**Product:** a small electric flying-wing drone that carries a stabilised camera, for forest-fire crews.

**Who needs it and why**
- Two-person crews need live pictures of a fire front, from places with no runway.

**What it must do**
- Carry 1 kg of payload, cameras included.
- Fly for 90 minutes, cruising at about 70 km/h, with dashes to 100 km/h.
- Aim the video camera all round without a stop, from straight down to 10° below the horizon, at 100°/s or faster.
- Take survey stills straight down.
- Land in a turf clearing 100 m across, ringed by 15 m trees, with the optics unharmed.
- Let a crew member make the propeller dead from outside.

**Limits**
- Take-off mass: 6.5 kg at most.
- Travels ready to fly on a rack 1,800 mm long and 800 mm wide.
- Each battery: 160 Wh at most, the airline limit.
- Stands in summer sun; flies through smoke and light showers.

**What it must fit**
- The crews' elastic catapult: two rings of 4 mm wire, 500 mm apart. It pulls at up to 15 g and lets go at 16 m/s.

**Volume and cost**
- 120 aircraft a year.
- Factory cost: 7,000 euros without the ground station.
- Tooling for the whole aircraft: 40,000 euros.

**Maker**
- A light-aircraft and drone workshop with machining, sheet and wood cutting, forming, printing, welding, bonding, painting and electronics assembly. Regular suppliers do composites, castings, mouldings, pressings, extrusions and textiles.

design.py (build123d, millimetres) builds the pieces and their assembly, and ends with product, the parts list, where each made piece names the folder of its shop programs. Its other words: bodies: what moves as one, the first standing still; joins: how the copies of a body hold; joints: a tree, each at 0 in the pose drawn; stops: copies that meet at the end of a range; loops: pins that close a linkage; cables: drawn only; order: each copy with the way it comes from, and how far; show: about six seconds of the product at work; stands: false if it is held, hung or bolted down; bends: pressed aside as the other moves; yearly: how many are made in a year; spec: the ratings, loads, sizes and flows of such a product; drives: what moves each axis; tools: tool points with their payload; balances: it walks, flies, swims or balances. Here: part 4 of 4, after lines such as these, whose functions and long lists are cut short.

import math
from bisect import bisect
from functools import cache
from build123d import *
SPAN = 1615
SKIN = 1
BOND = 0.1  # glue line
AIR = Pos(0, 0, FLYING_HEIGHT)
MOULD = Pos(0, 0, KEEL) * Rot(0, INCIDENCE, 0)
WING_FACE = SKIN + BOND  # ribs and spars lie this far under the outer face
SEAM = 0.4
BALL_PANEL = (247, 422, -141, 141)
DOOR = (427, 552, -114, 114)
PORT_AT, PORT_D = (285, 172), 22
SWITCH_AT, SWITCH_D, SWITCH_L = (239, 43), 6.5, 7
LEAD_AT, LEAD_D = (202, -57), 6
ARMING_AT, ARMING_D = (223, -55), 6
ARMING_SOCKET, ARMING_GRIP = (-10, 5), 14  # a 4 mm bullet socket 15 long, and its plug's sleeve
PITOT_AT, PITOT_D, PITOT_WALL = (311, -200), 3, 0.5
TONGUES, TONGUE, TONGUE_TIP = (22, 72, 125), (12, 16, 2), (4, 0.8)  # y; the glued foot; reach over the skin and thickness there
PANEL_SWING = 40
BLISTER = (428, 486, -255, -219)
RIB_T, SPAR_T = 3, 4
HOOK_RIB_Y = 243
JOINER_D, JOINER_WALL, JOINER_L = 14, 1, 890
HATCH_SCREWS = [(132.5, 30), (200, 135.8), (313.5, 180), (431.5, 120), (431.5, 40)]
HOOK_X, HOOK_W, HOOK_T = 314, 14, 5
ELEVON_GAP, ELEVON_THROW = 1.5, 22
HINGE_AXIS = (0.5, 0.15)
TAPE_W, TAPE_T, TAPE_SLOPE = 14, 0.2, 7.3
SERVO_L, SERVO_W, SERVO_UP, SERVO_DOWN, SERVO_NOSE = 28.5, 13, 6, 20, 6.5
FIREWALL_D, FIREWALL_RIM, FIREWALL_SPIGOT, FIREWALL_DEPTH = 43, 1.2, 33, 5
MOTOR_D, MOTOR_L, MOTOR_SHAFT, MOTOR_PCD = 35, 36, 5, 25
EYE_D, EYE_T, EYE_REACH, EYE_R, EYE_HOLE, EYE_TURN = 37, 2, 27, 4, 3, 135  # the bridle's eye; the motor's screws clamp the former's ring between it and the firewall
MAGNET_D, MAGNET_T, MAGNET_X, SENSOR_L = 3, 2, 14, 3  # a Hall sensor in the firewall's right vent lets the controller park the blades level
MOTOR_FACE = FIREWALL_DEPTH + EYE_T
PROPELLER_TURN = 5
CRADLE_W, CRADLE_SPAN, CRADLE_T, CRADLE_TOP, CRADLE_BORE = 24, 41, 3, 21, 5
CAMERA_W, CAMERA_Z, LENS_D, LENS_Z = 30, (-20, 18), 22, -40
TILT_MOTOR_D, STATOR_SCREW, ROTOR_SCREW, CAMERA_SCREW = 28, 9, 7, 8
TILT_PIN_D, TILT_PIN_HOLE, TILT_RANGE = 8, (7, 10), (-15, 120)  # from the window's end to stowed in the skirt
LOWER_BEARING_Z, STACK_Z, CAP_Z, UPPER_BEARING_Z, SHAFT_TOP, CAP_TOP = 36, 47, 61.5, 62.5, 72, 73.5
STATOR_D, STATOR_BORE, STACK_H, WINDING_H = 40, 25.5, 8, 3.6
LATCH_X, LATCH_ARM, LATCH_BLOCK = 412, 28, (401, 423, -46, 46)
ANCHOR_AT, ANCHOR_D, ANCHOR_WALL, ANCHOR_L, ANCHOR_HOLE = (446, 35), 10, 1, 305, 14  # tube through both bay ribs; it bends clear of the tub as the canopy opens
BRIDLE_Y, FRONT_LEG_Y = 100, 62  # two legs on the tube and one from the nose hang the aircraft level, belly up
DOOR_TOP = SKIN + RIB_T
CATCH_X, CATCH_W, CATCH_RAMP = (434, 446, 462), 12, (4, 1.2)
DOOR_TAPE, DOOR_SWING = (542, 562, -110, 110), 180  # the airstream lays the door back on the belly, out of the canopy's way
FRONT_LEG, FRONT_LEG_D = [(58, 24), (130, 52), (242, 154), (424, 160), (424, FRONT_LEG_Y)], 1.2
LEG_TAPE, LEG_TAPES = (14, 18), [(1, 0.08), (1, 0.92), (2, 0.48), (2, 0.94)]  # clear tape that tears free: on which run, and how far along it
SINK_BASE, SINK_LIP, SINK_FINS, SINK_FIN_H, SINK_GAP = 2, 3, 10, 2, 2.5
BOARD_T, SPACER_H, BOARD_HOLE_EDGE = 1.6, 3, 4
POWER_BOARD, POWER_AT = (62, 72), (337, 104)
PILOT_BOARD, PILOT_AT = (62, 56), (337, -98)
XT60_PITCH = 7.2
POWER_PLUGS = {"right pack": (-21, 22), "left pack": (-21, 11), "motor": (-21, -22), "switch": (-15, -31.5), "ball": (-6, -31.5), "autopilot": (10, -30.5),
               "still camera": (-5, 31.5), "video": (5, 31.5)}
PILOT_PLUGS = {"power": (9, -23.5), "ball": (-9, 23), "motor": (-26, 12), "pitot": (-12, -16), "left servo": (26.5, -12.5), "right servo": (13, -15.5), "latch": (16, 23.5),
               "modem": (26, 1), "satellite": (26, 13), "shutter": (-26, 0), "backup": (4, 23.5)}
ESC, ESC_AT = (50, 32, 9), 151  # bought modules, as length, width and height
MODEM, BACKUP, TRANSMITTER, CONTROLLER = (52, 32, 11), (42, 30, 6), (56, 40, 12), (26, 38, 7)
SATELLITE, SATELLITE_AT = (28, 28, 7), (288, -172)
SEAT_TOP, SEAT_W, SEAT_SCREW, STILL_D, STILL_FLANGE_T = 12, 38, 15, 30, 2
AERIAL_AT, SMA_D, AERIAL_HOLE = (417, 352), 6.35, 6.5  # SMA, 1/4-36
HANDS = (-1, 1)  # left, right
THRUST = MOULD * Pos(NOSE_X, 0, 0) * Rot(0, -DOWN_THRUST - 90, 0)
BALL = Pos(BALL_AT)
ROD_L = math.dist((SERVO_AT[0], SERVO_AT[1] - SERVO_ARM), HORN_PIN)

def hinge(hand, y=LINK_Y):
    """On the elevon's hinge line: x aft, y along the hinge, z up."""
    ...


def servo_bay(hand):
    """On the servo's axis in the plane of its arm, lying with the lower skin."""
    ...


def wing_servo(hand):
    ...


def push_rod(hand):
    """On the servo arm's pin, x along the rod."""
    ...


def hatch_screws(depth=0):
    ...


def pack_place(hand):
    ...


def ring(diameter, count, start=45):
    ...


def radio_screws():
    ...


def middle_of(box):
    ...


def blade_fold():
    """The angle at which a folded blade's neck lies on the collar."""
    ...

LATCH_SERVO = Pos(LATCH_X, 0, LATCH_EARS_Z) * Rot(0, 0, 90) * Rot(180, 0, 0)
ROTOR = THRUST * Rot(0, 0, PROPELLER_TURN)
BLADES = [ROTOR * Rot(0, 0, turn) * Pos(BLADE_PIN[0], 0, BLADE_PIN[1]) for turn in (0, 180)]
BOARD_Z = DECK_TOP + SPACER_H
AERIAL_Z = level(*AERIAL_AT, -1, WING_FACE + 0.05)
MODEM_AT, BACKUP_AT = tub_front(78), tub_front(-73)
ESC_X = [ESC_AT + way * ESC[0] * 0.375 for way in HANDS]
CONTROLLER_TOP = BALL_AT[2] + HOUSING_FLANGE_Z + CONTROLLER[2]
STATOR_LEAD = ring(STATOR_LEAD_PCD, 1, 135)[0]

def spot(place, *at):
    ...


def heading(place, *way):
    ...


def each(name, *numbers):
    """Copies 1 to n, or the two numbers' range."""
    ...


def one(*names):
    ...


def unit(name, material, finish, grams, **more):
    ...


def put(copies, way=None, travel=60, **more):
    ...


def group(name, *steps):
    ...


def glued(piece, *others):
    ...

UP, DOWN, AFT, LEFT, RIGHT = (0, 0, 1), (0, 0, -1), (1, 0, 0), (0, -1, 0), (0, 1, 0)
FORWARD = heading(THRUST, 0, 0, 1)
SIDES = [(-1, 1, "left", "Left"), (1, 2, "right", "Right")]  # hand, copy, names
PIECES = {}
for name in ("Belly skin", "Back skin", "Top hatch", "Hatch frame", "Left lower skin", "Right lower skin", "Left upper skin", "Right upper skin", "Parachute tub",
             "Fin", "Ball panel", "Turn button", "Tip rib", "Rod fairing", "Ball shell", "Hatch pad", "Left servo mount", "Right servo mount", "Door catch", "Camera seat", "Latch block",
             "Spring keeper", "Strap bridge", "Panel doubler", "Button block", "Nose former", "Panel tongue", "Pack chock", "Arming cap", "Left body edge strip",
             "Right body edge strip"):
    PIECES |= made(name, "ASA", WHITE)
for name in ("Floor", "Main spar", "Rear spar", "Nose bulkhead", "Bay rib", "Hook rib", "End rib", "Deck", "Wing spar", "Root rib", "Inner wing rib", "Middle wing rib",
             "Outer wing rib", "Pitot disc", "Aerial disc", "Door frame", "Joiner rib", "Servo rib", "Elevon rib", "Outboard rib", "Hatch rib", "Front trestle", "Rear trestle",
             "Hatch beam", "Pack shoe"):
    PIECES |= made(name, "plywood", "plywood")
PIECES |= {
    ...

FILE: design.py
    "Arming plug": unit("4 mm gold bullet plug in a red sleeve, 50 A", "brass", "red plastic", 1.9),
    "Parachute": unit("parachute 3 m2 with pilot chute, lines and riser, packed", "fabric", "orange fabric", 300),
    "Battery pack": unit("lithium polymer pack 6S 22.2 V 7000 mAh with protection and thermistor", "lithium polymer", "blue plastic", 780),
    "Pack strap": unit("hook-and-loop battery strap 20 wide", "fabric", "black fabric", 4, flexible=True),
}

BODIES = {
    "airframe": one("Belly skin"),
    "propeller": one("Motor rotor", "Collar", "Set screw", "Yoke", "Propeller nut", "Spinner", "Spinner screw") + each("Yoke screw", 2) + each("Blade pin", 2) + each("Blade nut", 2)
    + each("Parking magnet", 2),
    "blade 1": ["Blade-1"],
    "blade 2": ["Blade-2"],
    "ball": one("Pan shaft", "Pan rotor", "Lower bearing inner", "Upper bearing inner", "Circlip", "Encoder ring", "Slip ring rotor", "Fork", "Tilt stator", "Tilt pin",
                "Tilt bush", "Tilt bearing inner", "Ball shell", "Ball window") + each("Fork screw", 4) + each("Tilt stator screw", 2) + each("Shell screw", 2),
    "camera": one("Cradle", "Tilt rotor", "Video camera", "Ball gyro", "Tilt bearing outer") + each("Tilt rotor screw", 2) + each("Camera screw", 2),
    "latch arm": one("Latch arm"),
    "door": one("Parachute door", "Door frame", "Door catch", "Kicker spring", "Spring keeper"),
}

HATCH_PADS = 2 * len(HATCH_SCREWS)
JOINS = [
    *glued("Belly skin-1", *one("Back skin", "Floor", "Main spar", "Rear spar", "Nose bulkhead", "Firewall", "Heat sink", "Camera seat", "Pitot disc", "Main switch", "Arming socket",
                                "Panel tape", "Bay tape", "Inner patch", "Outer patch", "Door tape", "Satellite receiver"),
           *each("Hook rib", 2), *each("End rib", 2), *each("Bridle tape", len(LEG_TAPES))),
    *glued("Back skin-1", *one("Hatch frame", "Firewall", "Nose bulkhead", "Spar cap", "Rear spar"), *each("Bay rib", 2), *each("Hook rib", 2), *each("End rib", 2)),
    *glued("Nose former-1", *one("Belly skin", "Back skin", "Firewall")),
    *glued("Firewall-1", "Parking sensor-1"),
    *glued("Collar-1", *each("Parking magnet", 2)),
    *glued("Top hatch-1", "Hatch beam-1", *each("Hatch rib", 2), *each("Landing skid", 2)),
    *glued("Hatch beam-1", *each("Hatch rib", 2), *each("Pack shoe", 2)),
    *[[shoe, pad, "glue"] for shoe, pad in zip(each("Pack shoe", 2), each("Pack pad", 5, 6))],
    *glued("Front trestle-1", "Floor-1", "Deck rail-3"),
    *glued("Rear trestle-1", "Deck-1", "Main spar-1"),
    *glued("Ball panel-1", *each("Panel tongue", 2 * len(TONGUES))),
    *glued("Arming cap-1", "Belly skin-1", "Arming socket-1"),
    *glued("Hatch frame-1", *each("Hatch pad", HATCH_PADS), *each("Bay rib", 2)),
    *[[f"Hatch insert-{i}", f"Hatch pad-{i}", "press"] for i in range(1, HATCH_PADS + 1)],
    *[[insert, "Camera seat-1", "press"] for insert in each("Seat insert", 2)],
    *glued("Floor-1", *one("Main spar", "Parachute tub", "Latch block", "Panel doubler"), *each("Bay rib", 2), *each("Deck rail", 3), *each("Button block", 2), *each("Pack pad", 4),
           *each("Strap bridge", 2), *each("Pack chock", 2), "Nose bulkhead-1"),
    *glued("Anchor tube-1", *each("Bay rib", 2)),
    *glued("Main spar-1", "Joiner tube-1", *each("Bay rib", 2), *each("Hook rib", 2), *each("End rib", 2)),
    *glued("Spar cap-1", *one("Main spar", "Hatch frame"), *each("Bay rib", 2)),
    *[join for i in (1, 2) for join in glued(f"Button block-{i}", f"Bay rib-{i}", "Main spar-1")],
    *glued("Deck-1", *each("Deck rail", 3)),
    *glued("Heat sink-1", "Motor controller-1"),
    *glued("Parachute tub-1", *one("Command modem", "Backup capacitor")),
    *glued("Parachute door-1", *one("Door frame", "Kicker spring", "Door tape")),
    *glued("Door frame-1", *one("Door catch", "Spring keeper")),
    *glued("Radio panel-1", *one("Blister", "Video aerial", "Video transmitter")),
    *glued("Camera seat-1", "Port glass-1"),
    *glued("Pitot disc-1", "Pitot-1"),
    *glued("Right lower skin-1", "Aerial disc-1", "Ground foil-1"),
    *glued("Aerial disc-1", "Aerial socket-1"),
    *glued("Left lower skin-1", *one("Root tape", "Wing tape", "Tip tape")),
    ["Arming plug-1", "Arming socket-1", "press"],
    *glued("Damper plate-1", "Ball controller-1"),
    *glued("Pan housing-1", *one("Pan stator", "Lower bearing outer")),
    *glued("Pan cap-1", "Upper bearing outer-1"),
    *glued("Pan shaft-1", *one("Pan rotor", "Encoder ring", "Slip ring rotor")),
    *glued("Encoder board-1", "Slip ring case-1"),
    ["Lower bearing inner-1", "Pan shaft-1", "press"], ["Upper bearing inner-1", "Pan shaft-1", "press"],
    *glued("Tilt pin-1", *one("Fork", "Tilt bearing inner")),
    *glued("Tilt bush-1", "Fork-1"),
    ["Circlip-1", "Pan shaft-1", "snap"],
    *glued("Cradle-1", *one("Ball gyro", "Tilt bearing outer")),
    *glued("Ball shell-1", "Ball window-1"),
]

JOINTS = [
    {"name": "propeller", "type": "hinge", "on": "airframe", "moves": "propeller", "at": spot(THRUST), "axis": FORWARD},
    *[{"name": f"fold {i}", "type": "hinge", "on": "propeller", "moves": f"blade {i}", "at": spot(at), "axis": heading(at, 0, 1, 0), "range": [0, blade_fold()], "holds_by": "load"}
      for i, at in enumerate(BLADES, 1)],
    {"name": "pan", "type": "hinge", "on": "airframe", "moves": "ball", "at": spot(BALL), "axis": list(UP)},
    {"name": "tilt", "type": "hinge", "on": "ball", "moves": "camera", "at": spot(BALL), "axis": list(RIGHT), "range": list(TILT_RANGE)},
    {"name": "latch", "type": "hinge", "on": "airframe", "moves": "latch arm", "at": spot(LATCH_SERVO), "axis": list(UP), "range": [0, 90]},
    {"name": "door", "type": "hinge", "on": "airframe", "moves": "door", "at": spot(Pos(DOOR[1], 0, -TAPE_T / 2)), "axis": list(LEFT), "range": [0, DOOR_SWING],
     "after": {"latch": 90}, "flexes": "Door tape-1", "holds_by": ["Latch arm-1", "Door catch-1"]},
]
DRIVES = [
    {"joint": "propeller", "by": one("Motor stator", "Motor rotor"), "rated": 0.5, "peak": 0.75, "speed": 57000},
    {"joint": "pan", "by": one("Pan stator", "Pan rotor"), "rated": 0.1, "peak": 0.28, "speed": 120},
    {"joint": "tilt", "by": one("Tilt stator", "Tilt rotor"), "rated": 0.04, "peak": 0.08, "speed": 120},
    {"joint": "latch", "by": one("Latch servo", "Latch arm"), "rated": 0.3, "peak": 0.65, "speed": 440},
]
LOOPS, WING_STEPS = [], []

for hand, i, side, Side in SIDES:
    lower, upper, flap = one(f"{Side} lower skin", f"{Side} upper skin", f"{Side} elevon")
    mount, (front_clevis, rear_clevis), (front_pin, rear_pin) = f"{Side} servo mount-1", each("Clevis", 2 * i - 1, 2 * i), each("Clevis pin", 2 * i - 1, 2 * i)
    front_nut, rear_nut = each("Rod nut", 2 * i - 1, 2 * i)
    ribs = [f"{name}-{i}" for name in ("Root rib", "Joiner rib", "Inner wing rib", "Servo rib", "Middle wing rib", "Elevon rib", "Outer wing rib", "Outboard rib")]
    body_tape, wing_tape, edge_strip = one(f"{Side} body edge tape", f"{Side} wing edge tape", f"{Side} edge strip")
    frame = [*ribs, f"Wing spar-{i}", f"Tip rib-{i}", f"Rear strip-{i}", edge_strip]
    inserts, outward, axis, rod = each("Fin insert", 2 * i - 1, 2 * i), (0, hand, 0), heading(hinge(hand), 0, 1, 0), heading(push_rod(hand), 1, 0, 0)
    spline, below = heading(wing_servo(hand), 0, 0, 1), heading(servo_bay(hand), 0, 0, -1)
    BODIES |= {f"{side} elevon": [flap, f"Horn-{i}"], f"{side} servo arm": [f"Elevon servo arm-{i}"], f"{side} rod": [f"Push rod-{i}", front_nut, rear_nut, front_clevis, rear_clevis, front_pin, rear_pin]}
    JOINS += [*glued(lower, upper, *frame, mount, f"Rod fairing-{i}"), *glued(upper, *frame, f"Hinge tape-{i}"), *glued(f"Wing spar-{i}", *ribs[1:]),
              *glued(ribs[0], f"End rib-{i}", "Joiner tube-1"), *glued("Joiner tube-1", *ribs[1:3]), *glued(flap, f"Horn-{i}", f"Hinge tape-{i}"), *glued(mount, f"Servo cover-{i}"),
              *glued(wing_tape, lower, upper), *glued(f"{Side} body edge strip-1", "Belly skin-1", "Back skin-1"),
              *glued(body_tape, "Belly skin-1", "Back skin-1"), *glued(f"Pack chock-{i}", *each("Chock pad", 2 * i - 1, 2 * i)),
              *[[insert, f"Tip rib-{i}", "press"] for insert in inserts], [front_pin, front_clevis, "press"], [rear_pin, rear_clevis, "press"],
              [f"Pack strap-{i}", f"Battery pack-{i}", "tie"], [f"Pack strap-{i}", f"Strap bridge-{i}", "tie"]]
    JOINTS += [
        {"name": f"{side} elevon", "type": "hinge", "on": "airframe", "moves": f"{side} elevon", "at": spot(hinge(hand), HINGE_AXIS[0], 0, HINGE_AXIS[1]), "axis": axis,
         "range": [-ELEVON_THROW, ELEVON_THROW], "flexes": f"Hinge tape-{i}"},
        {"name": f"{side} servo", "type": "hinge", "on": "airframe", "moves": f"{side} servo arm", "at": spot(servo_bay(hand)), "axis": axis},
        {"name": f"{side} rod", "type": "hinge", "on": f"{side} servo arm", "moves": f"{side} rod", "at": spot(push_rod(hand)), "axis": axis},
    ]
    LOOPS.append({"between": [f"{side} rod", f"{side} elevon"], "at": spot(push_rod(hand), ROD_L, 0, 0), "axis": axis})
    DRIVES.append({"joint": f"{side} elevon", "by": [f"Elevon servo-{i}", f"Elevon servo arm-{i}"], "rated": 0.6, "peak": 1.25, "speed": 220})  # 5.3 V, through the 2 to 1 linkage
    WING_STEPS += [
        group(f"{side} servo", put(mount), put([f"Elevon servo-{i}", f"Elevon servo arm-{i}"], below, 30), put(f"Servo clamp-{i}", below, 15), put(each("Servo screw", 2 * i - 1, 2 * i), below, 20),
              put(front_clevis, rod, 20), put(front_pin, spline, 15)),
        group(f"{side} tip", put(f"Tip rib-{i}"), put(inserts, outward, 15)),
        group(f"{side} wing", put(lower), put(f"Wing spar-{i}", UP), put(ribs, UP), put(f"@{side} tip", UP), put([f"Rear strip-{i}", edge_strip], UP), put(f"@{side} servo", UP),
              *([put("Aerial disc-1", UP), put("Aerial socket-1", UP)] if hand > 0 else []), put(front_nut, path=[[3 * v for v in rod], [0, 0, 40]]),
              put(f"Push rod-{i}", rod, 90), put(rear_nut, rod, 20), put(rear_clevis, rod, 20), put(upper, UP), put(f"Servo cover-{i}", DOWN, 20)),
        put(f"@{side} wing", outward, 150), put(body_tape, (-1, 0, 0), 30), put(wing_tape, (-1, 0, 0), 30),
        group(f"{side} elevon", put(flap), put(f"Horn-{i}", heading(hinge(hand), 0, 0, -1), 20)),
        put(f"@{side} elevon", heading(hinge(hand), 0, 0, 1), 40), put(f"Hinge tape-{i}", UP, 20), put(rear_pin, spline, 15), put(f"Rod fairing-{i}", DOWN, 30),
        put(f"Fin-{i}", outward, 20), put(each("Fin washer", 2 * i - 1, 2 * i), outward, 15), put(each("Fin screw", 2 * i - 1, 2 * i), outward, 20),
    ]

EYE_SWING = 26  # the eye's tab is hooked through the former's wall
EYE_PIVOT = THRUST * Rot(0, 0, EYE_TURN) * Pos(EYE_REACH, 0, -MOTOR_FACE) * Rot(0, -EYE_SWING, 0)
PANEL_PIVOT = Pos(BALL_PANEL[0] + SEAM, 0, 0) * Rot(0, PANEL_SWING, 0)
ORDER = [
    put("Belly skin-1"), put("Floor-1", UP), put("Heat sink-1", UP), put("Motor controller-1", UP), put(one("Nose bulkhead", "Main spar", "Rear spar"), UP, 100), put(each("Bay rib", 2), UP, 100),
    *[step for hand, i, side, _ in SIDES for step in (
        group(f"{side} hook", put(f"Hook rib-{i}"), put(f"Launch hook-{i}", (0, hand, 0), 20), put(each("Hook bolt", 3 * i - 2, 3 * i), (0, hand, 0), 25),
              put(each("Hook washer", 3 * i - 2, 3 * i), (0, -hand, 0), 15), put(each("Hook nut", 3 * i - 2, 3 * i), (0, -hand, 0), 15)),
        put(f"@{side} hook", UP, 80))],
    put(["Panel doubler-1", *each("Button block", 2)], UP),
    group("seat", put("Camera seat-1"), put(["Port glass-1", *each("Seat insert", 2)], UP, 20)),
    put("@seat", UP), put("Pitot disc-1", UP), put("Pitot-1", DOWN, 30), put("Arming socket-1", DOWN, 20), put("Arming cap-1", UP), put("Main switch-1", DOWN, 15), put(each("Deck rail", 3), UP),
    group("deck", put("Deck-1"), put(each("Damper", 4) + each("Snubber post", 2), UP, 20), put(each("Damper foot screw", 4) + each("Snubber foot screw", 2), DOWN, 20),
          put(each("Board spacer", 8), UP, 20), put(one("Power board", "Autopilot board"), UP, 20), put(each("Board screw", 8), UP, 20), put(each("Board nut", 8), DOWN, 20)),
    put("@deck", UP, 90), put(one("Front trestle", "Rear trestle"), UP, 90), put("Parachute tub-1", UP, 80), put("Anchor tube-1", RIGHT, ANCHOR_L + 10), put(each("End rib", 2), UP),
    put(one("Left body edge strip", "Right body edge strip"), UP), put("Parachute-1", DOWN, 80),
    group("door", put("Parachute door-1"), put(one("Door frame", "Kicker spring"), UP, 20), put(one("Door catch", "Spring keeper"), UP, 20)),
    put("@door", DOWN, 30), put("Door tape-1", DOWN, 15),
    group("latch", put("Latch block-1"), put(one("Latch servo", "Latch arm"), AFT, 40), put(each("Latch screw", 2), UP, 20)),
    put("@latch", path=[[-21, 0, 0], [0, 0, 80]]), put("Satellite receiver-1", UP), put(each("Pack pad", 4) + each("Strap bridge", 2) + each("Pack chock", 2), UP),
    put(each("Chock pad", 4), UP), put("Spar cap-1", UP),
    group("nose", put("Nose former-1"), put("Firewall-1", FORWARD, 20), put("Parking sensor-1", FORWARD, 15),
          put("Bridle eye-1", turn={"at": spot(EYE_PIVOT), "axis": heading(EYE_PIVOT, 0, -1, 0), "angle": EYE_SWING}, path=[heading(EYE_PIVOT, -6, 0, 0), heading(THRUST, 0, 0, -70)]),
          put(one("Motor stator", "Motor rotor"), heading(THRUST, 0, 0, -1), 110), put(each("Motor screw", 4), FORWARD, 20)),
    put("@nose", heading(THRUST, 1, 0, 0), 80),
    group("back", put("Back skin-1"), put("Hatch frame-1", DOWN), put(each("Hatch pad", HATCH_PADS), DOWN, 20),
          *[put(f"Hatch insert-{i}", heading(MOULD * at, 0, 0, -1), 15) for i, at in enumerate(hatch_screws(), 1)]),
    put("@back", UP, 100), put("Joiner tube-1", LEFT, JOINER_L), *WING_STEPS,
    group("pan drive", put("Pan shaft-1"), put(one("Lower bearing outer", "Lower bearing inner"), UP, 45), put("Pan housing-1", UP, 45), put(one("Pan stator", "Pan rotor"), UP, 40),
          put("Pan cap-1", UP, 30), put(each("Cap screw", 4), UP, 20), put(one("Upper bearing outer", "Upper bearing inner"), UP, 20),
          put("Circlip-1", UP, 15), put("Encoder ring-1", UP, 15), put("Encoder board-1", UP, 15), put(each("Encoder screw", 2), UP, 15), put(one("Slip ring case", "Slip ring rotor"), UP, 40)),
    group("camera", put("Cradle-1"), put(one("Tilt bearing outer", "Tilt bearing inner"), RIGHT, 15), put(one("Tilt rotor", "Tilt stator"), LEFT, 20), put(each("Tilt rotor screw", 2), RIGHT, 15),
          put("Video camera-1", DOWN, 50), put(each("Camera screw", 2), UP, 15), put("Ball gyro-1", RIGHT, 15)),
    group("shell", put("Ball shell-1"), put("Ball window-1", (-0.7, 0, -0.7), 40)),
    group("gimbal", put("Damper plate-1"), put("@pan drive", UP, 40), put(each("Housing screw", 4), DOWN, 15), put("Ball controller-1", UP, 20), put("Fork-1", DOWN, 20),
          put(each("Fork screw", 4), DOWN, 15), put("@camera", DOWN), put("Tilt bush-1", LEFT, 15), put("Tilt pin-1", RIGHT, 30), put(each("Tilt stator screw", 2), LEFT, 15),
          put("@shell", DOWN, 80), put("Shell screw-1", LEFT, 20), put("Shell screw-2", RIGHT, 20)),
    put("@gimbal", UP, 160), put(each("Damper top screw", 4) + each("Snubber washer", 2), UP, 20), put(each("Snubber top screw", 2), UP, 20),
    put("Still camera-1", UP), put(each("Still camera screw", 2), UP, 20), put(one("Command modem", "Backup capacitor"), path=[[-14, 0, 6], [0, 0, 70]]),
    group("panel", put("Ball panel-1"), put(each("Panel tongue", 2 * len(TONGUES)), UP, 10)),
    put("@panel", turn={"at": spot(PANEL_PIVOT), "axis": list(RIGHT), "angle": PANEL_SWING}, path=[heading(PANEL_PIVOT, TONGUE_TIP[0] + 1, 0, 0), heading(PANEL_PIVOT, 0, 0, -70)]),
    put(each("Turn button", 4), DOWN, 15), put(each("Button washer", 4), DOWN, 15), put(each("Button screw", 4), DOWN, 15),
    group("radio", put("Radio panel-1"), put("Video transmitter-1", UP, 20), put("Video aerial-1", DOWN, 20), put("Blister-1", DOWN, 20)),
    put("@radio", DOWN, 30), put(each("Panel screw", len(radio_screws())), DOWN, 15),
    put(one("Ground foil", "Panel tape", "Bay tape", "Root tape", "Wing tape", "Tip tape", "Inner patch", "Outer patch") + each("Bridle tape", len(LEG_TAPES)), DOWN, 20),
    put("Whip aerial-1", DOWN, 20), put(each("Battery pack", 2), UP, 100), put(each("Pack strap", 2), in_place="tied"),
    group("hatch ribs", put("Hatch beam-1"), put(each("Hatch rib", 2), AFT, 20), put(each("Pack shoe", 2), DOWN, 15), put(each("Pack pad", 5, 6), DOWN, 15)),
    group("hatch", put("Top hatch-1"), put("@hatch ribs", DOWN, 30), put(each("Landing skid", 2), UP, 20)), put("@hatch", UP, 50),
    *[put(f"Hatch screw-{i}", heading(MOULD * at, 0, 0, 1), 15) for i, at in enumerate(hatch_screws(), 1)],
    group("propeller", put("Collar-1"), put(each("Parking magnet", 2), heading(THRUST, 0, 0, -1), 10), put("Yoke-1", FORWARD, 20), put(each("Yoke screw", 2), FORWARD, 25),
          *[step for i, at in enumerate(BLADES, 1) for step in (put(f"Blade-{i}", heading(at, 1, 0, 0), 20), put(f"Blade pin-{i}", heading(at, 0, -1, 0), 25),
                                                               put(f"Blade nut-{i}", heading(at, 0, 1, 0), 15))]),
    put("@propeller", FORWARD, 35), put("Propeller nut-1", FORWARD, 15), put("Set screw-1", heading(ROTOR, 0, 1, 0), 30), put("Spinner-1", FORWARD, 30), put("Spinner screw-1", FORWARD, 30),
    put("Arming plug-1", DOWN, 20),
]


def lead(d, colour, *route, body="airframe", place=Pos()):
    """A cable along straight runs, with each corner rounded."""
    points = [(AIR * place * Pos(*p)).position for p in route]
    ways = [(b - a).normalized() for a, b in zip(points, points[1:])]
    reach = [0, *(BEND * d * math.tan(math.radians(a.get_angle(b)) / 2) for a, b in zip(ways, ways[1:])), 0]
    through = []
    for a, b, way, first, last in zip(points, points[1:], ways, reach, reach[1:]):
        room = (b - a).length - first - last
        stops = [a + way * first, b - way * last] if room > 0.5 or not first * last else [a + way * (first + room / 2)]
        through += [[body, [round(v, 2) for v in stop], [round(v, 3) for v in way]] for stop in stops]
    return {"d": d, "finish": f"{colour} rubber", "through": through}


def loom(colours, *route):
    """Thin cores side by side."""
    shifts = [i - (len(colours) - 1) / 2 for i in range(len(colours))]
    ends = (0, len(route) - 1)
    return [lead(CORE, colour, *[(x + k, y + k, z + (0 if i in ends else k)) for i, (x, y, z) in enumerate(route)]) for colour, k in zip(colours, shifts)]


def plug(board, name, z, pole=0):
    """Down from height z to a plug on a board."""
    (x, y), (u, v) = (POWER_AT, POWER_PLUGS[name]) if board == "power" else (PILOT_AT, PILOT_PLUGS[name])
    return [(x + u + pole * XT60_PITCH / 2, y + v, height) for height in (z, BOARD_Z + BOARD_T)]


def rising(*args):
    return plug(*args)[::-1]


def on(place, *points):
    return [tuple((place * Pos(*p)).position) for p in points]


def to_wing(hand):
    """From the bay rib's window to an elevon servo."""
    return [(424, hand * 138, 30), (436, hand * 215, 28), (448, hand * 310, 17), (452, hand * 455, 13), *on(wing_servo(hand), (-14, 0, -SERVO_DOWN - 20), (-14, 0, -SERVO_DOWN))]


BEND = 3.3  # a cable's bend radius, in diameters
CORE, SERVO_LEAD, SERIAL = 1.3, ("brown", "red", "orange"), ("white", "yellow", "red", "black")
POLES = ((1, "red"), (-1, "black"))
# Rails, all from two 22.2 V packs in parallel through the power board's shunt; the motor has its own 40 A fuse, and both converters another of 7 A:
#   22.2 V, 29 A at full throttle and 36 A at peak torque: arming socket and plug (the stop: pulled, it cuts the propeller and is itself dead), motor controller,
#     and from it three phases to the motor and 5 V to the parking sensor
#   5.3 V, 8 A, converter on the main switch: the autopilot, and through it two elevon servos of 2 A each at stall
#   5.3 V, 3 A, from that rail through an ideal diode, kept up by the backup capacitor: processor, latch servo, modem and satellite receiver; if the packs fail, the latch opens at once
#   12 V, 2 A, converter on the main switch: video transmitter, still camera, ball controller
#   ball controller: pan motor and its encoder; through the slip ring the tilt motor with its encoder, the gyro and the video camera
# Leads end at their plug's place on the board; the mating plugs aren't drawn
# The autopilot gives pulses to motor controller, servos and the still camera's shutter, and commands to the ball controller; the pitot's hose ends on its airspeed sensor.
CABLES = [
    *[lead(3.4, colour, *on(pack_place(1), (70, -8 + 3 * pole, 34), (86, -8 + 3 * pole, 39 + 2 * pole)), *plug("power", "right pack", 47 + 2 * pole, pole)) for pole, colour in POLES],
    *[lead(3.4, colour, *on(pack_place(-1), (70, 20 + 3 * pole, 22), (83, 20 + 3 * pole, 22), (83, 20 + 3 * pole, 50)), (282 + 3 * pole, -35, 54), (282 + 3 * pole, 50, 54),
           *plug("power", "left pack", 54 + 2 * pole, pole)) for pole, colour in POLES],
    lead(3.4, "red", *rising("power", "motor", 47, 1), (268, 30, 45), (232, 2, 44), (229, -6, 14), (ARMING_AT[0], -32, 3.2), (ARMING_AT[0], ARMING_AT[1] + 2.5, 3.2)),
    lead(3.4, "red", (ESC_X[1], -6, 8.5), (180, -6, 8.5), (188, 2, 13), (208, 2, 13), (216, -20, 6.1), (213, -40, 5.5), (LEAD_AT[0] + 3, LEAD_AT[1] + 4.6, 5.5),
         (LEAD_AT[0] - 3, LEAD_AT[1] - 4.6, -4.5), (LEAD_AT[0] - 3, LEAD_AT[1] - 2, -37), (*ARMING_AT, -37), (*ARMING_AT, ARMING_SOCKET[0] - ARMING_GRIP)),
    lead(3.4, "black", *rising("power", "motor", 42, -1), (262, 32, 40), (226, 10, 30), (208, 0, 19), (190, 0, 19), (180, 6, 8.5), (ESC_X[1], 6, 8.5)),
    *[lead(3.6, colour, (ESC_X[0], 6 * k, 8), (123, 6 * k, 9), (108, 4.5 * k - 13, 19 + 2 * k), *on(THRUST, (3.7 * k, -26, -50), (3.7 * k, -26, -16.5), (3.7 * k, -17, -MOTOR_FACE - 2.2)))
      for k, colour in ((-1, "red"), (0, "yellow"), (1, "black"))],
    lead(1.2, "grey", *on(THRUST, (0, MOTOR_PCD / 2, FIREWALL_RIM - SENSOR_L), (0, MOTOR_PCD / 2, -FIREWALL_DEPTH - 1), (0, 20, -FIREWALL_DEPTH - 1.2), (0, 25, -13), (0, 25, -50)),
         (124, 11, 18), (136, 11, 18), (136, 11, WING_FACE + SINK_BASE + ESC[2])),
    *loom(SERVO_LEAD[::2], *rising("pilot", "motor", 40), (262, -32, 42), (208, 0, 24), (186, 0, 24), (164, 0, 22), (164, 0, WING_FACE + SINK_BASE + ESC[2])),
    *loom(("red", "black"), (*SWITCH_AT, SWITCH_L), (*SWITCH_AT, 24), (268, 68, 34), *plug("power", "switch", 36)),
    lead(5, "grey", *rising("power", "autopilot", 40), (360, 40, 44), (360, -40, 44), (338, -95, 42), *plug("pilot", "power", 40)),  # eight cores of 0.34 mm2 in a sleeve
    *loom(SERVO_LEAD, *rising("pilot", "left servo", 32), (400, -115, 32), *to_wing(-1)),
    *loom(SERVO_LEAD, *rising("pilot", "right servo", 42), (396, -106, 42), (396, 115, 42), *to_wing(1)),
    *loom(SERVO_LEAD, *rising("pilot", "latch", 32), (364, -50, 32), (390, -50, 29), (LATCH_X, -50, 28), (LATCH_X, SERVO_NOSE - SERVO_L, 28)),
    *loom(SERIAL, *rising("pilot", "modem", 35), (400, -97, 35), (400, 50, 35), *on(MODEM_AT, (0, 0, MODEM[2] + 18), (0, 0, MODEM[2]))),
    *loom(SERIAL, *rising("pilot", "satellite", 50), (312, -138, 46), (*SATELLITE_AT, 34), (*SATELLITE_AT, WING_FACE + SATELLITE[2])),
    lead(2.5, "black", *on(MODEM_AT, (MODEM[0] * 0.375, 0, 7)), (424, 120, 22), (418, 150, 20), (430, 275, 14), (436, 308, 17), (430, 336, 18), (*AERIAL_AT, 19),
         (*AERIAL_AT, AERIAL_Z + RIB_T + 5)),
    *loom(("red", "black"), *on(BACKUP_AT, (0, 0, BACKUP[2])), (414, -73, 22), (396, -60, 22), (388, -57, 38), (362, -57, 38), *plug("pilot", "backup", 38)),
    *loom(("red", "black"), *rising("power", "video", 40), (366, 104, 46), (404, 100, 48), (404, -116, 48), (414, -140, 38), (426, -198, 26), (426, -198, WING_FACE + TRANSMITTER[2])),
    *loom(("red", "black"), *rising("power", "still camera", 32), (320, 146, 30), (318, PORT_AT[1], 28), (PORT_AT[0] + STILL_D / 2, PORT_AT[1], 28)),
    lead(2, "grey", *rising("pilot", "shutter", 48), (356, -44, 50), (356, 44, 50), (326, 140, 42), (PORT_AT[0], 146, 30), (PORT_AT[0], PORT_AT[1] - STILL_D / 2, 30)),
    *loom(("red", "black"), *rising("power", "ball", 50), (258, 44, 50), (258, 12, 50), (258, 12, CONTROLLER_TOP)),
    lead(2, "grey", *rising("pilot", "ball", 46), (264, -46, 48), (264, -12, 50), (264, -12, CONTROLLER_TOP)),
    lead(1.8, "yellow", (270, -12, CONTROLLER_TOP), (270, -12, 52), (274, -44, 46), (340, -52, 54), (410, -52, 52), (412, -112, 46), (424, -136, 34), (426, -160, 20), (436, -198, 22),
         (436, -198, WING_FACE + TRANSMITTER[2])),
    lead(1.2, "black", (450, -221, 7), (450, -229, 7), (*middle_of(BLISTER), 7), (*middle_of(BLISTER), WING_FACE - SKIN)),
    lead(2.2, "black", (270, 12, CONTROLLER_TOP), (270, 12, 68), *on(BALL, (*STATOR_LEAD, 73), (*STATOR_LEAD, STACK_Z + STACK_H + WINDING_H + 1.2))),
    lead(1.2, "grey", (266, -4, CONTROLLER_TOP), (266, -4, 69), *on(BALL, (-15.5, -5.6, CAP_TOP + 0.5))),
    lead(1.8, "grey", (266, 3, CONTROLLER_TOP), (266, 3, 71), *on(BALL, (-8, 0, CAP_TOP + 2))),
    lead(0.8, "grey", (0, -2, CAP_TOP - 25), (0, -2, 25.8), (0, -34, 25.8), (0, -34, TILT_MOTOR_D / 2), body="ball", place=BALL),
    lead(0.6, "orange", (6, 22, 13), (14, 22, 13), (14, CAMERA_W / 2 - 0.2, 13), body="camera", place=BALL),
    lead(4, "clear", (*PITOT_AT, 12), (*PITOT_AT, 27), (322, -150, 38), *plug("pilot", "pitot", 42)),
    # The bridle: two aramid legs hitched round the anchor tube, and a coated steel wire from the nose, held along the belly by tape that tears free
    *[lead(2, "yellow", (ANCHOR_AT[0] + ANCHOR_D / 2, hand * BRIDLE_Y, ANCHOR_AT[1]), (ANCHOR_AT[0] + 20, hand * BRIDLE_Y, ANCHOR_AT[1] - 6)) for hand in HANDS],
    lead(FRONT_LEG_D, "light grey", *on(THRUST, (*ring(2 * EYE_REACH, 1, EYE_TURN)[0], -MOTOR_FACE)), *[(x, y, -FRONT_LEG_D / 2 - BOND / 2) for x, y in FRONT_LEG],
         (DOOR[0] + 1, FRONT_LEG_Y, -FRONT_LEG_D / 2 - BOND / 2), (DOOR[0] + 7, FRONT_LEG_Y, 2.6), (DOOR[0] + 13, FRONT_LEG_Y, 2.6), (DOOR[0] + 17, FRONT_LEG_Y, 8)),
]
# A break cord ties the pilot chute to the door, which drags it out into the airstream; the pilot chute then draws the canopy.
BREAK_CORD = lead(1, "white", (CATCH_X[2], 0, DOOR_TOP + 1), (CATCH_X[2] + 8, 0, DOOR_TOP + 1), body="door")
BREAK_CORD["through"] += lead(1, "white", (DOOR[1] - 40, 0, DOOR_TOP + 4), (DOOR[1] - 30, 0, DOOR_TOP + 8))["through"]
# The camera's flat cable hangs in a slack loop round the tilt pin.
TILT_LOOP = lead(0.6, "orange", (0, 2, CAP_TOP - 25), (0, 2, 25.8), (0, 29, 25.8), (15, 29, 22), (15, 29, 0), body="ball", place=BALL)
TILT_LOOP["through"] += lead(0.6, "orange", (-12, 26, -8), (-12, 26, 13), (-4, CRADLE_SPAN / 2 + 2.6, 13), body="camera", place=BALL)["through"]

product = {
    "name": "Flying wing camera drone",
    "yearly": 120,
    "balances": True,
    "stands": False,
    "pieces": PIECES,
    "bodies": BODIES,
    "joins": JOINS,
    "joints": JOINTS,
    "loops": LOOPS,
    "stops": [{"joint": f"fold {i}", "at": at, "between": [f"Blade-{i}", other]} for i in (1, 2) for at, other in ((0, "Yoke-1"), (blade_fold(), "Collar-1"))],
    "bends": [["Kicker spring-1", "Parachute tub-1"]],
    "drives": DRIVES,
    "tools": [{"on": "Video camera-1", "at": spot(BALL, 0, 0, LENS_Z), "payload_kg": 0}, {"on": "Deck-1", "at": spot(BALL), "payload_kg": 1}],
    "cables": [*CABLES, BREAK_CORD, TILT_LOOP],
    "order": ORDER,
    "show": [
        {"move": {"propeller": 720, "left elevon": -18, "right elevon": -18, "tilt": 80}, "seconds": 1.2, "steady": True},
        {"move": {"propeller": 1440, "left elevon": 18, "right elevon": -18, "pan": 120, "tilt": 45}, "seconds": 1.2, "steady": True},
        {"move": {"propeller": 2160, "left elevon": -18, "right elevon": 18, "pan": 360, "tilt": 0}, "seconds": 1.4, "steady": True},
        {"move": {"propeller": 2610 - PROPELLER_TURN, "left elevon": 0, "right elevon": 0}, "seconds": 0.8},
        {"move": {"fold 1": 50, "fold 2": 50, "latch": 90}, "seconds": 0.7},
        {"move": {"door": 170}, "seconds": 0.8},
    ],
    "spec": {"size": [686, SPAN, None], "grams": 5500, "volts": 22.2, "watts": 190, "run_hours": 1.5, "loads": [
        *[{"on": f"Launch hook-{i}", "newtons": 405, "way": [-1, 0, 0], "at": spot(Pos(HOOK_X, hand * (HOOK_RIB_Y + RIB_T + HOOK_T / 2), -2.5))} for hand, i, *_ in SIDES],
        *[{"on": "Anchor tube-1", "newtons": 285, "way": list(DOWN), "at": spot(Pos(ANCHOR_AT[0], hand * BRIDLE_Y, ANCHOR_AT[1]))} for hand in HANDS],
        *[{"on": f"Hatch rib-{i}", "newtons": 1150, "way": list(DOWN)} for i in (1, 2)],
        {"on": "Bridle eye-1", "newtons": 250, "way": [0.37, 0, -0.93], "at": spot(THRUST, *ring(2 * EYE_REACH, 1, EYE_TURN)[0], -MOTOR_FACE)}]},
}
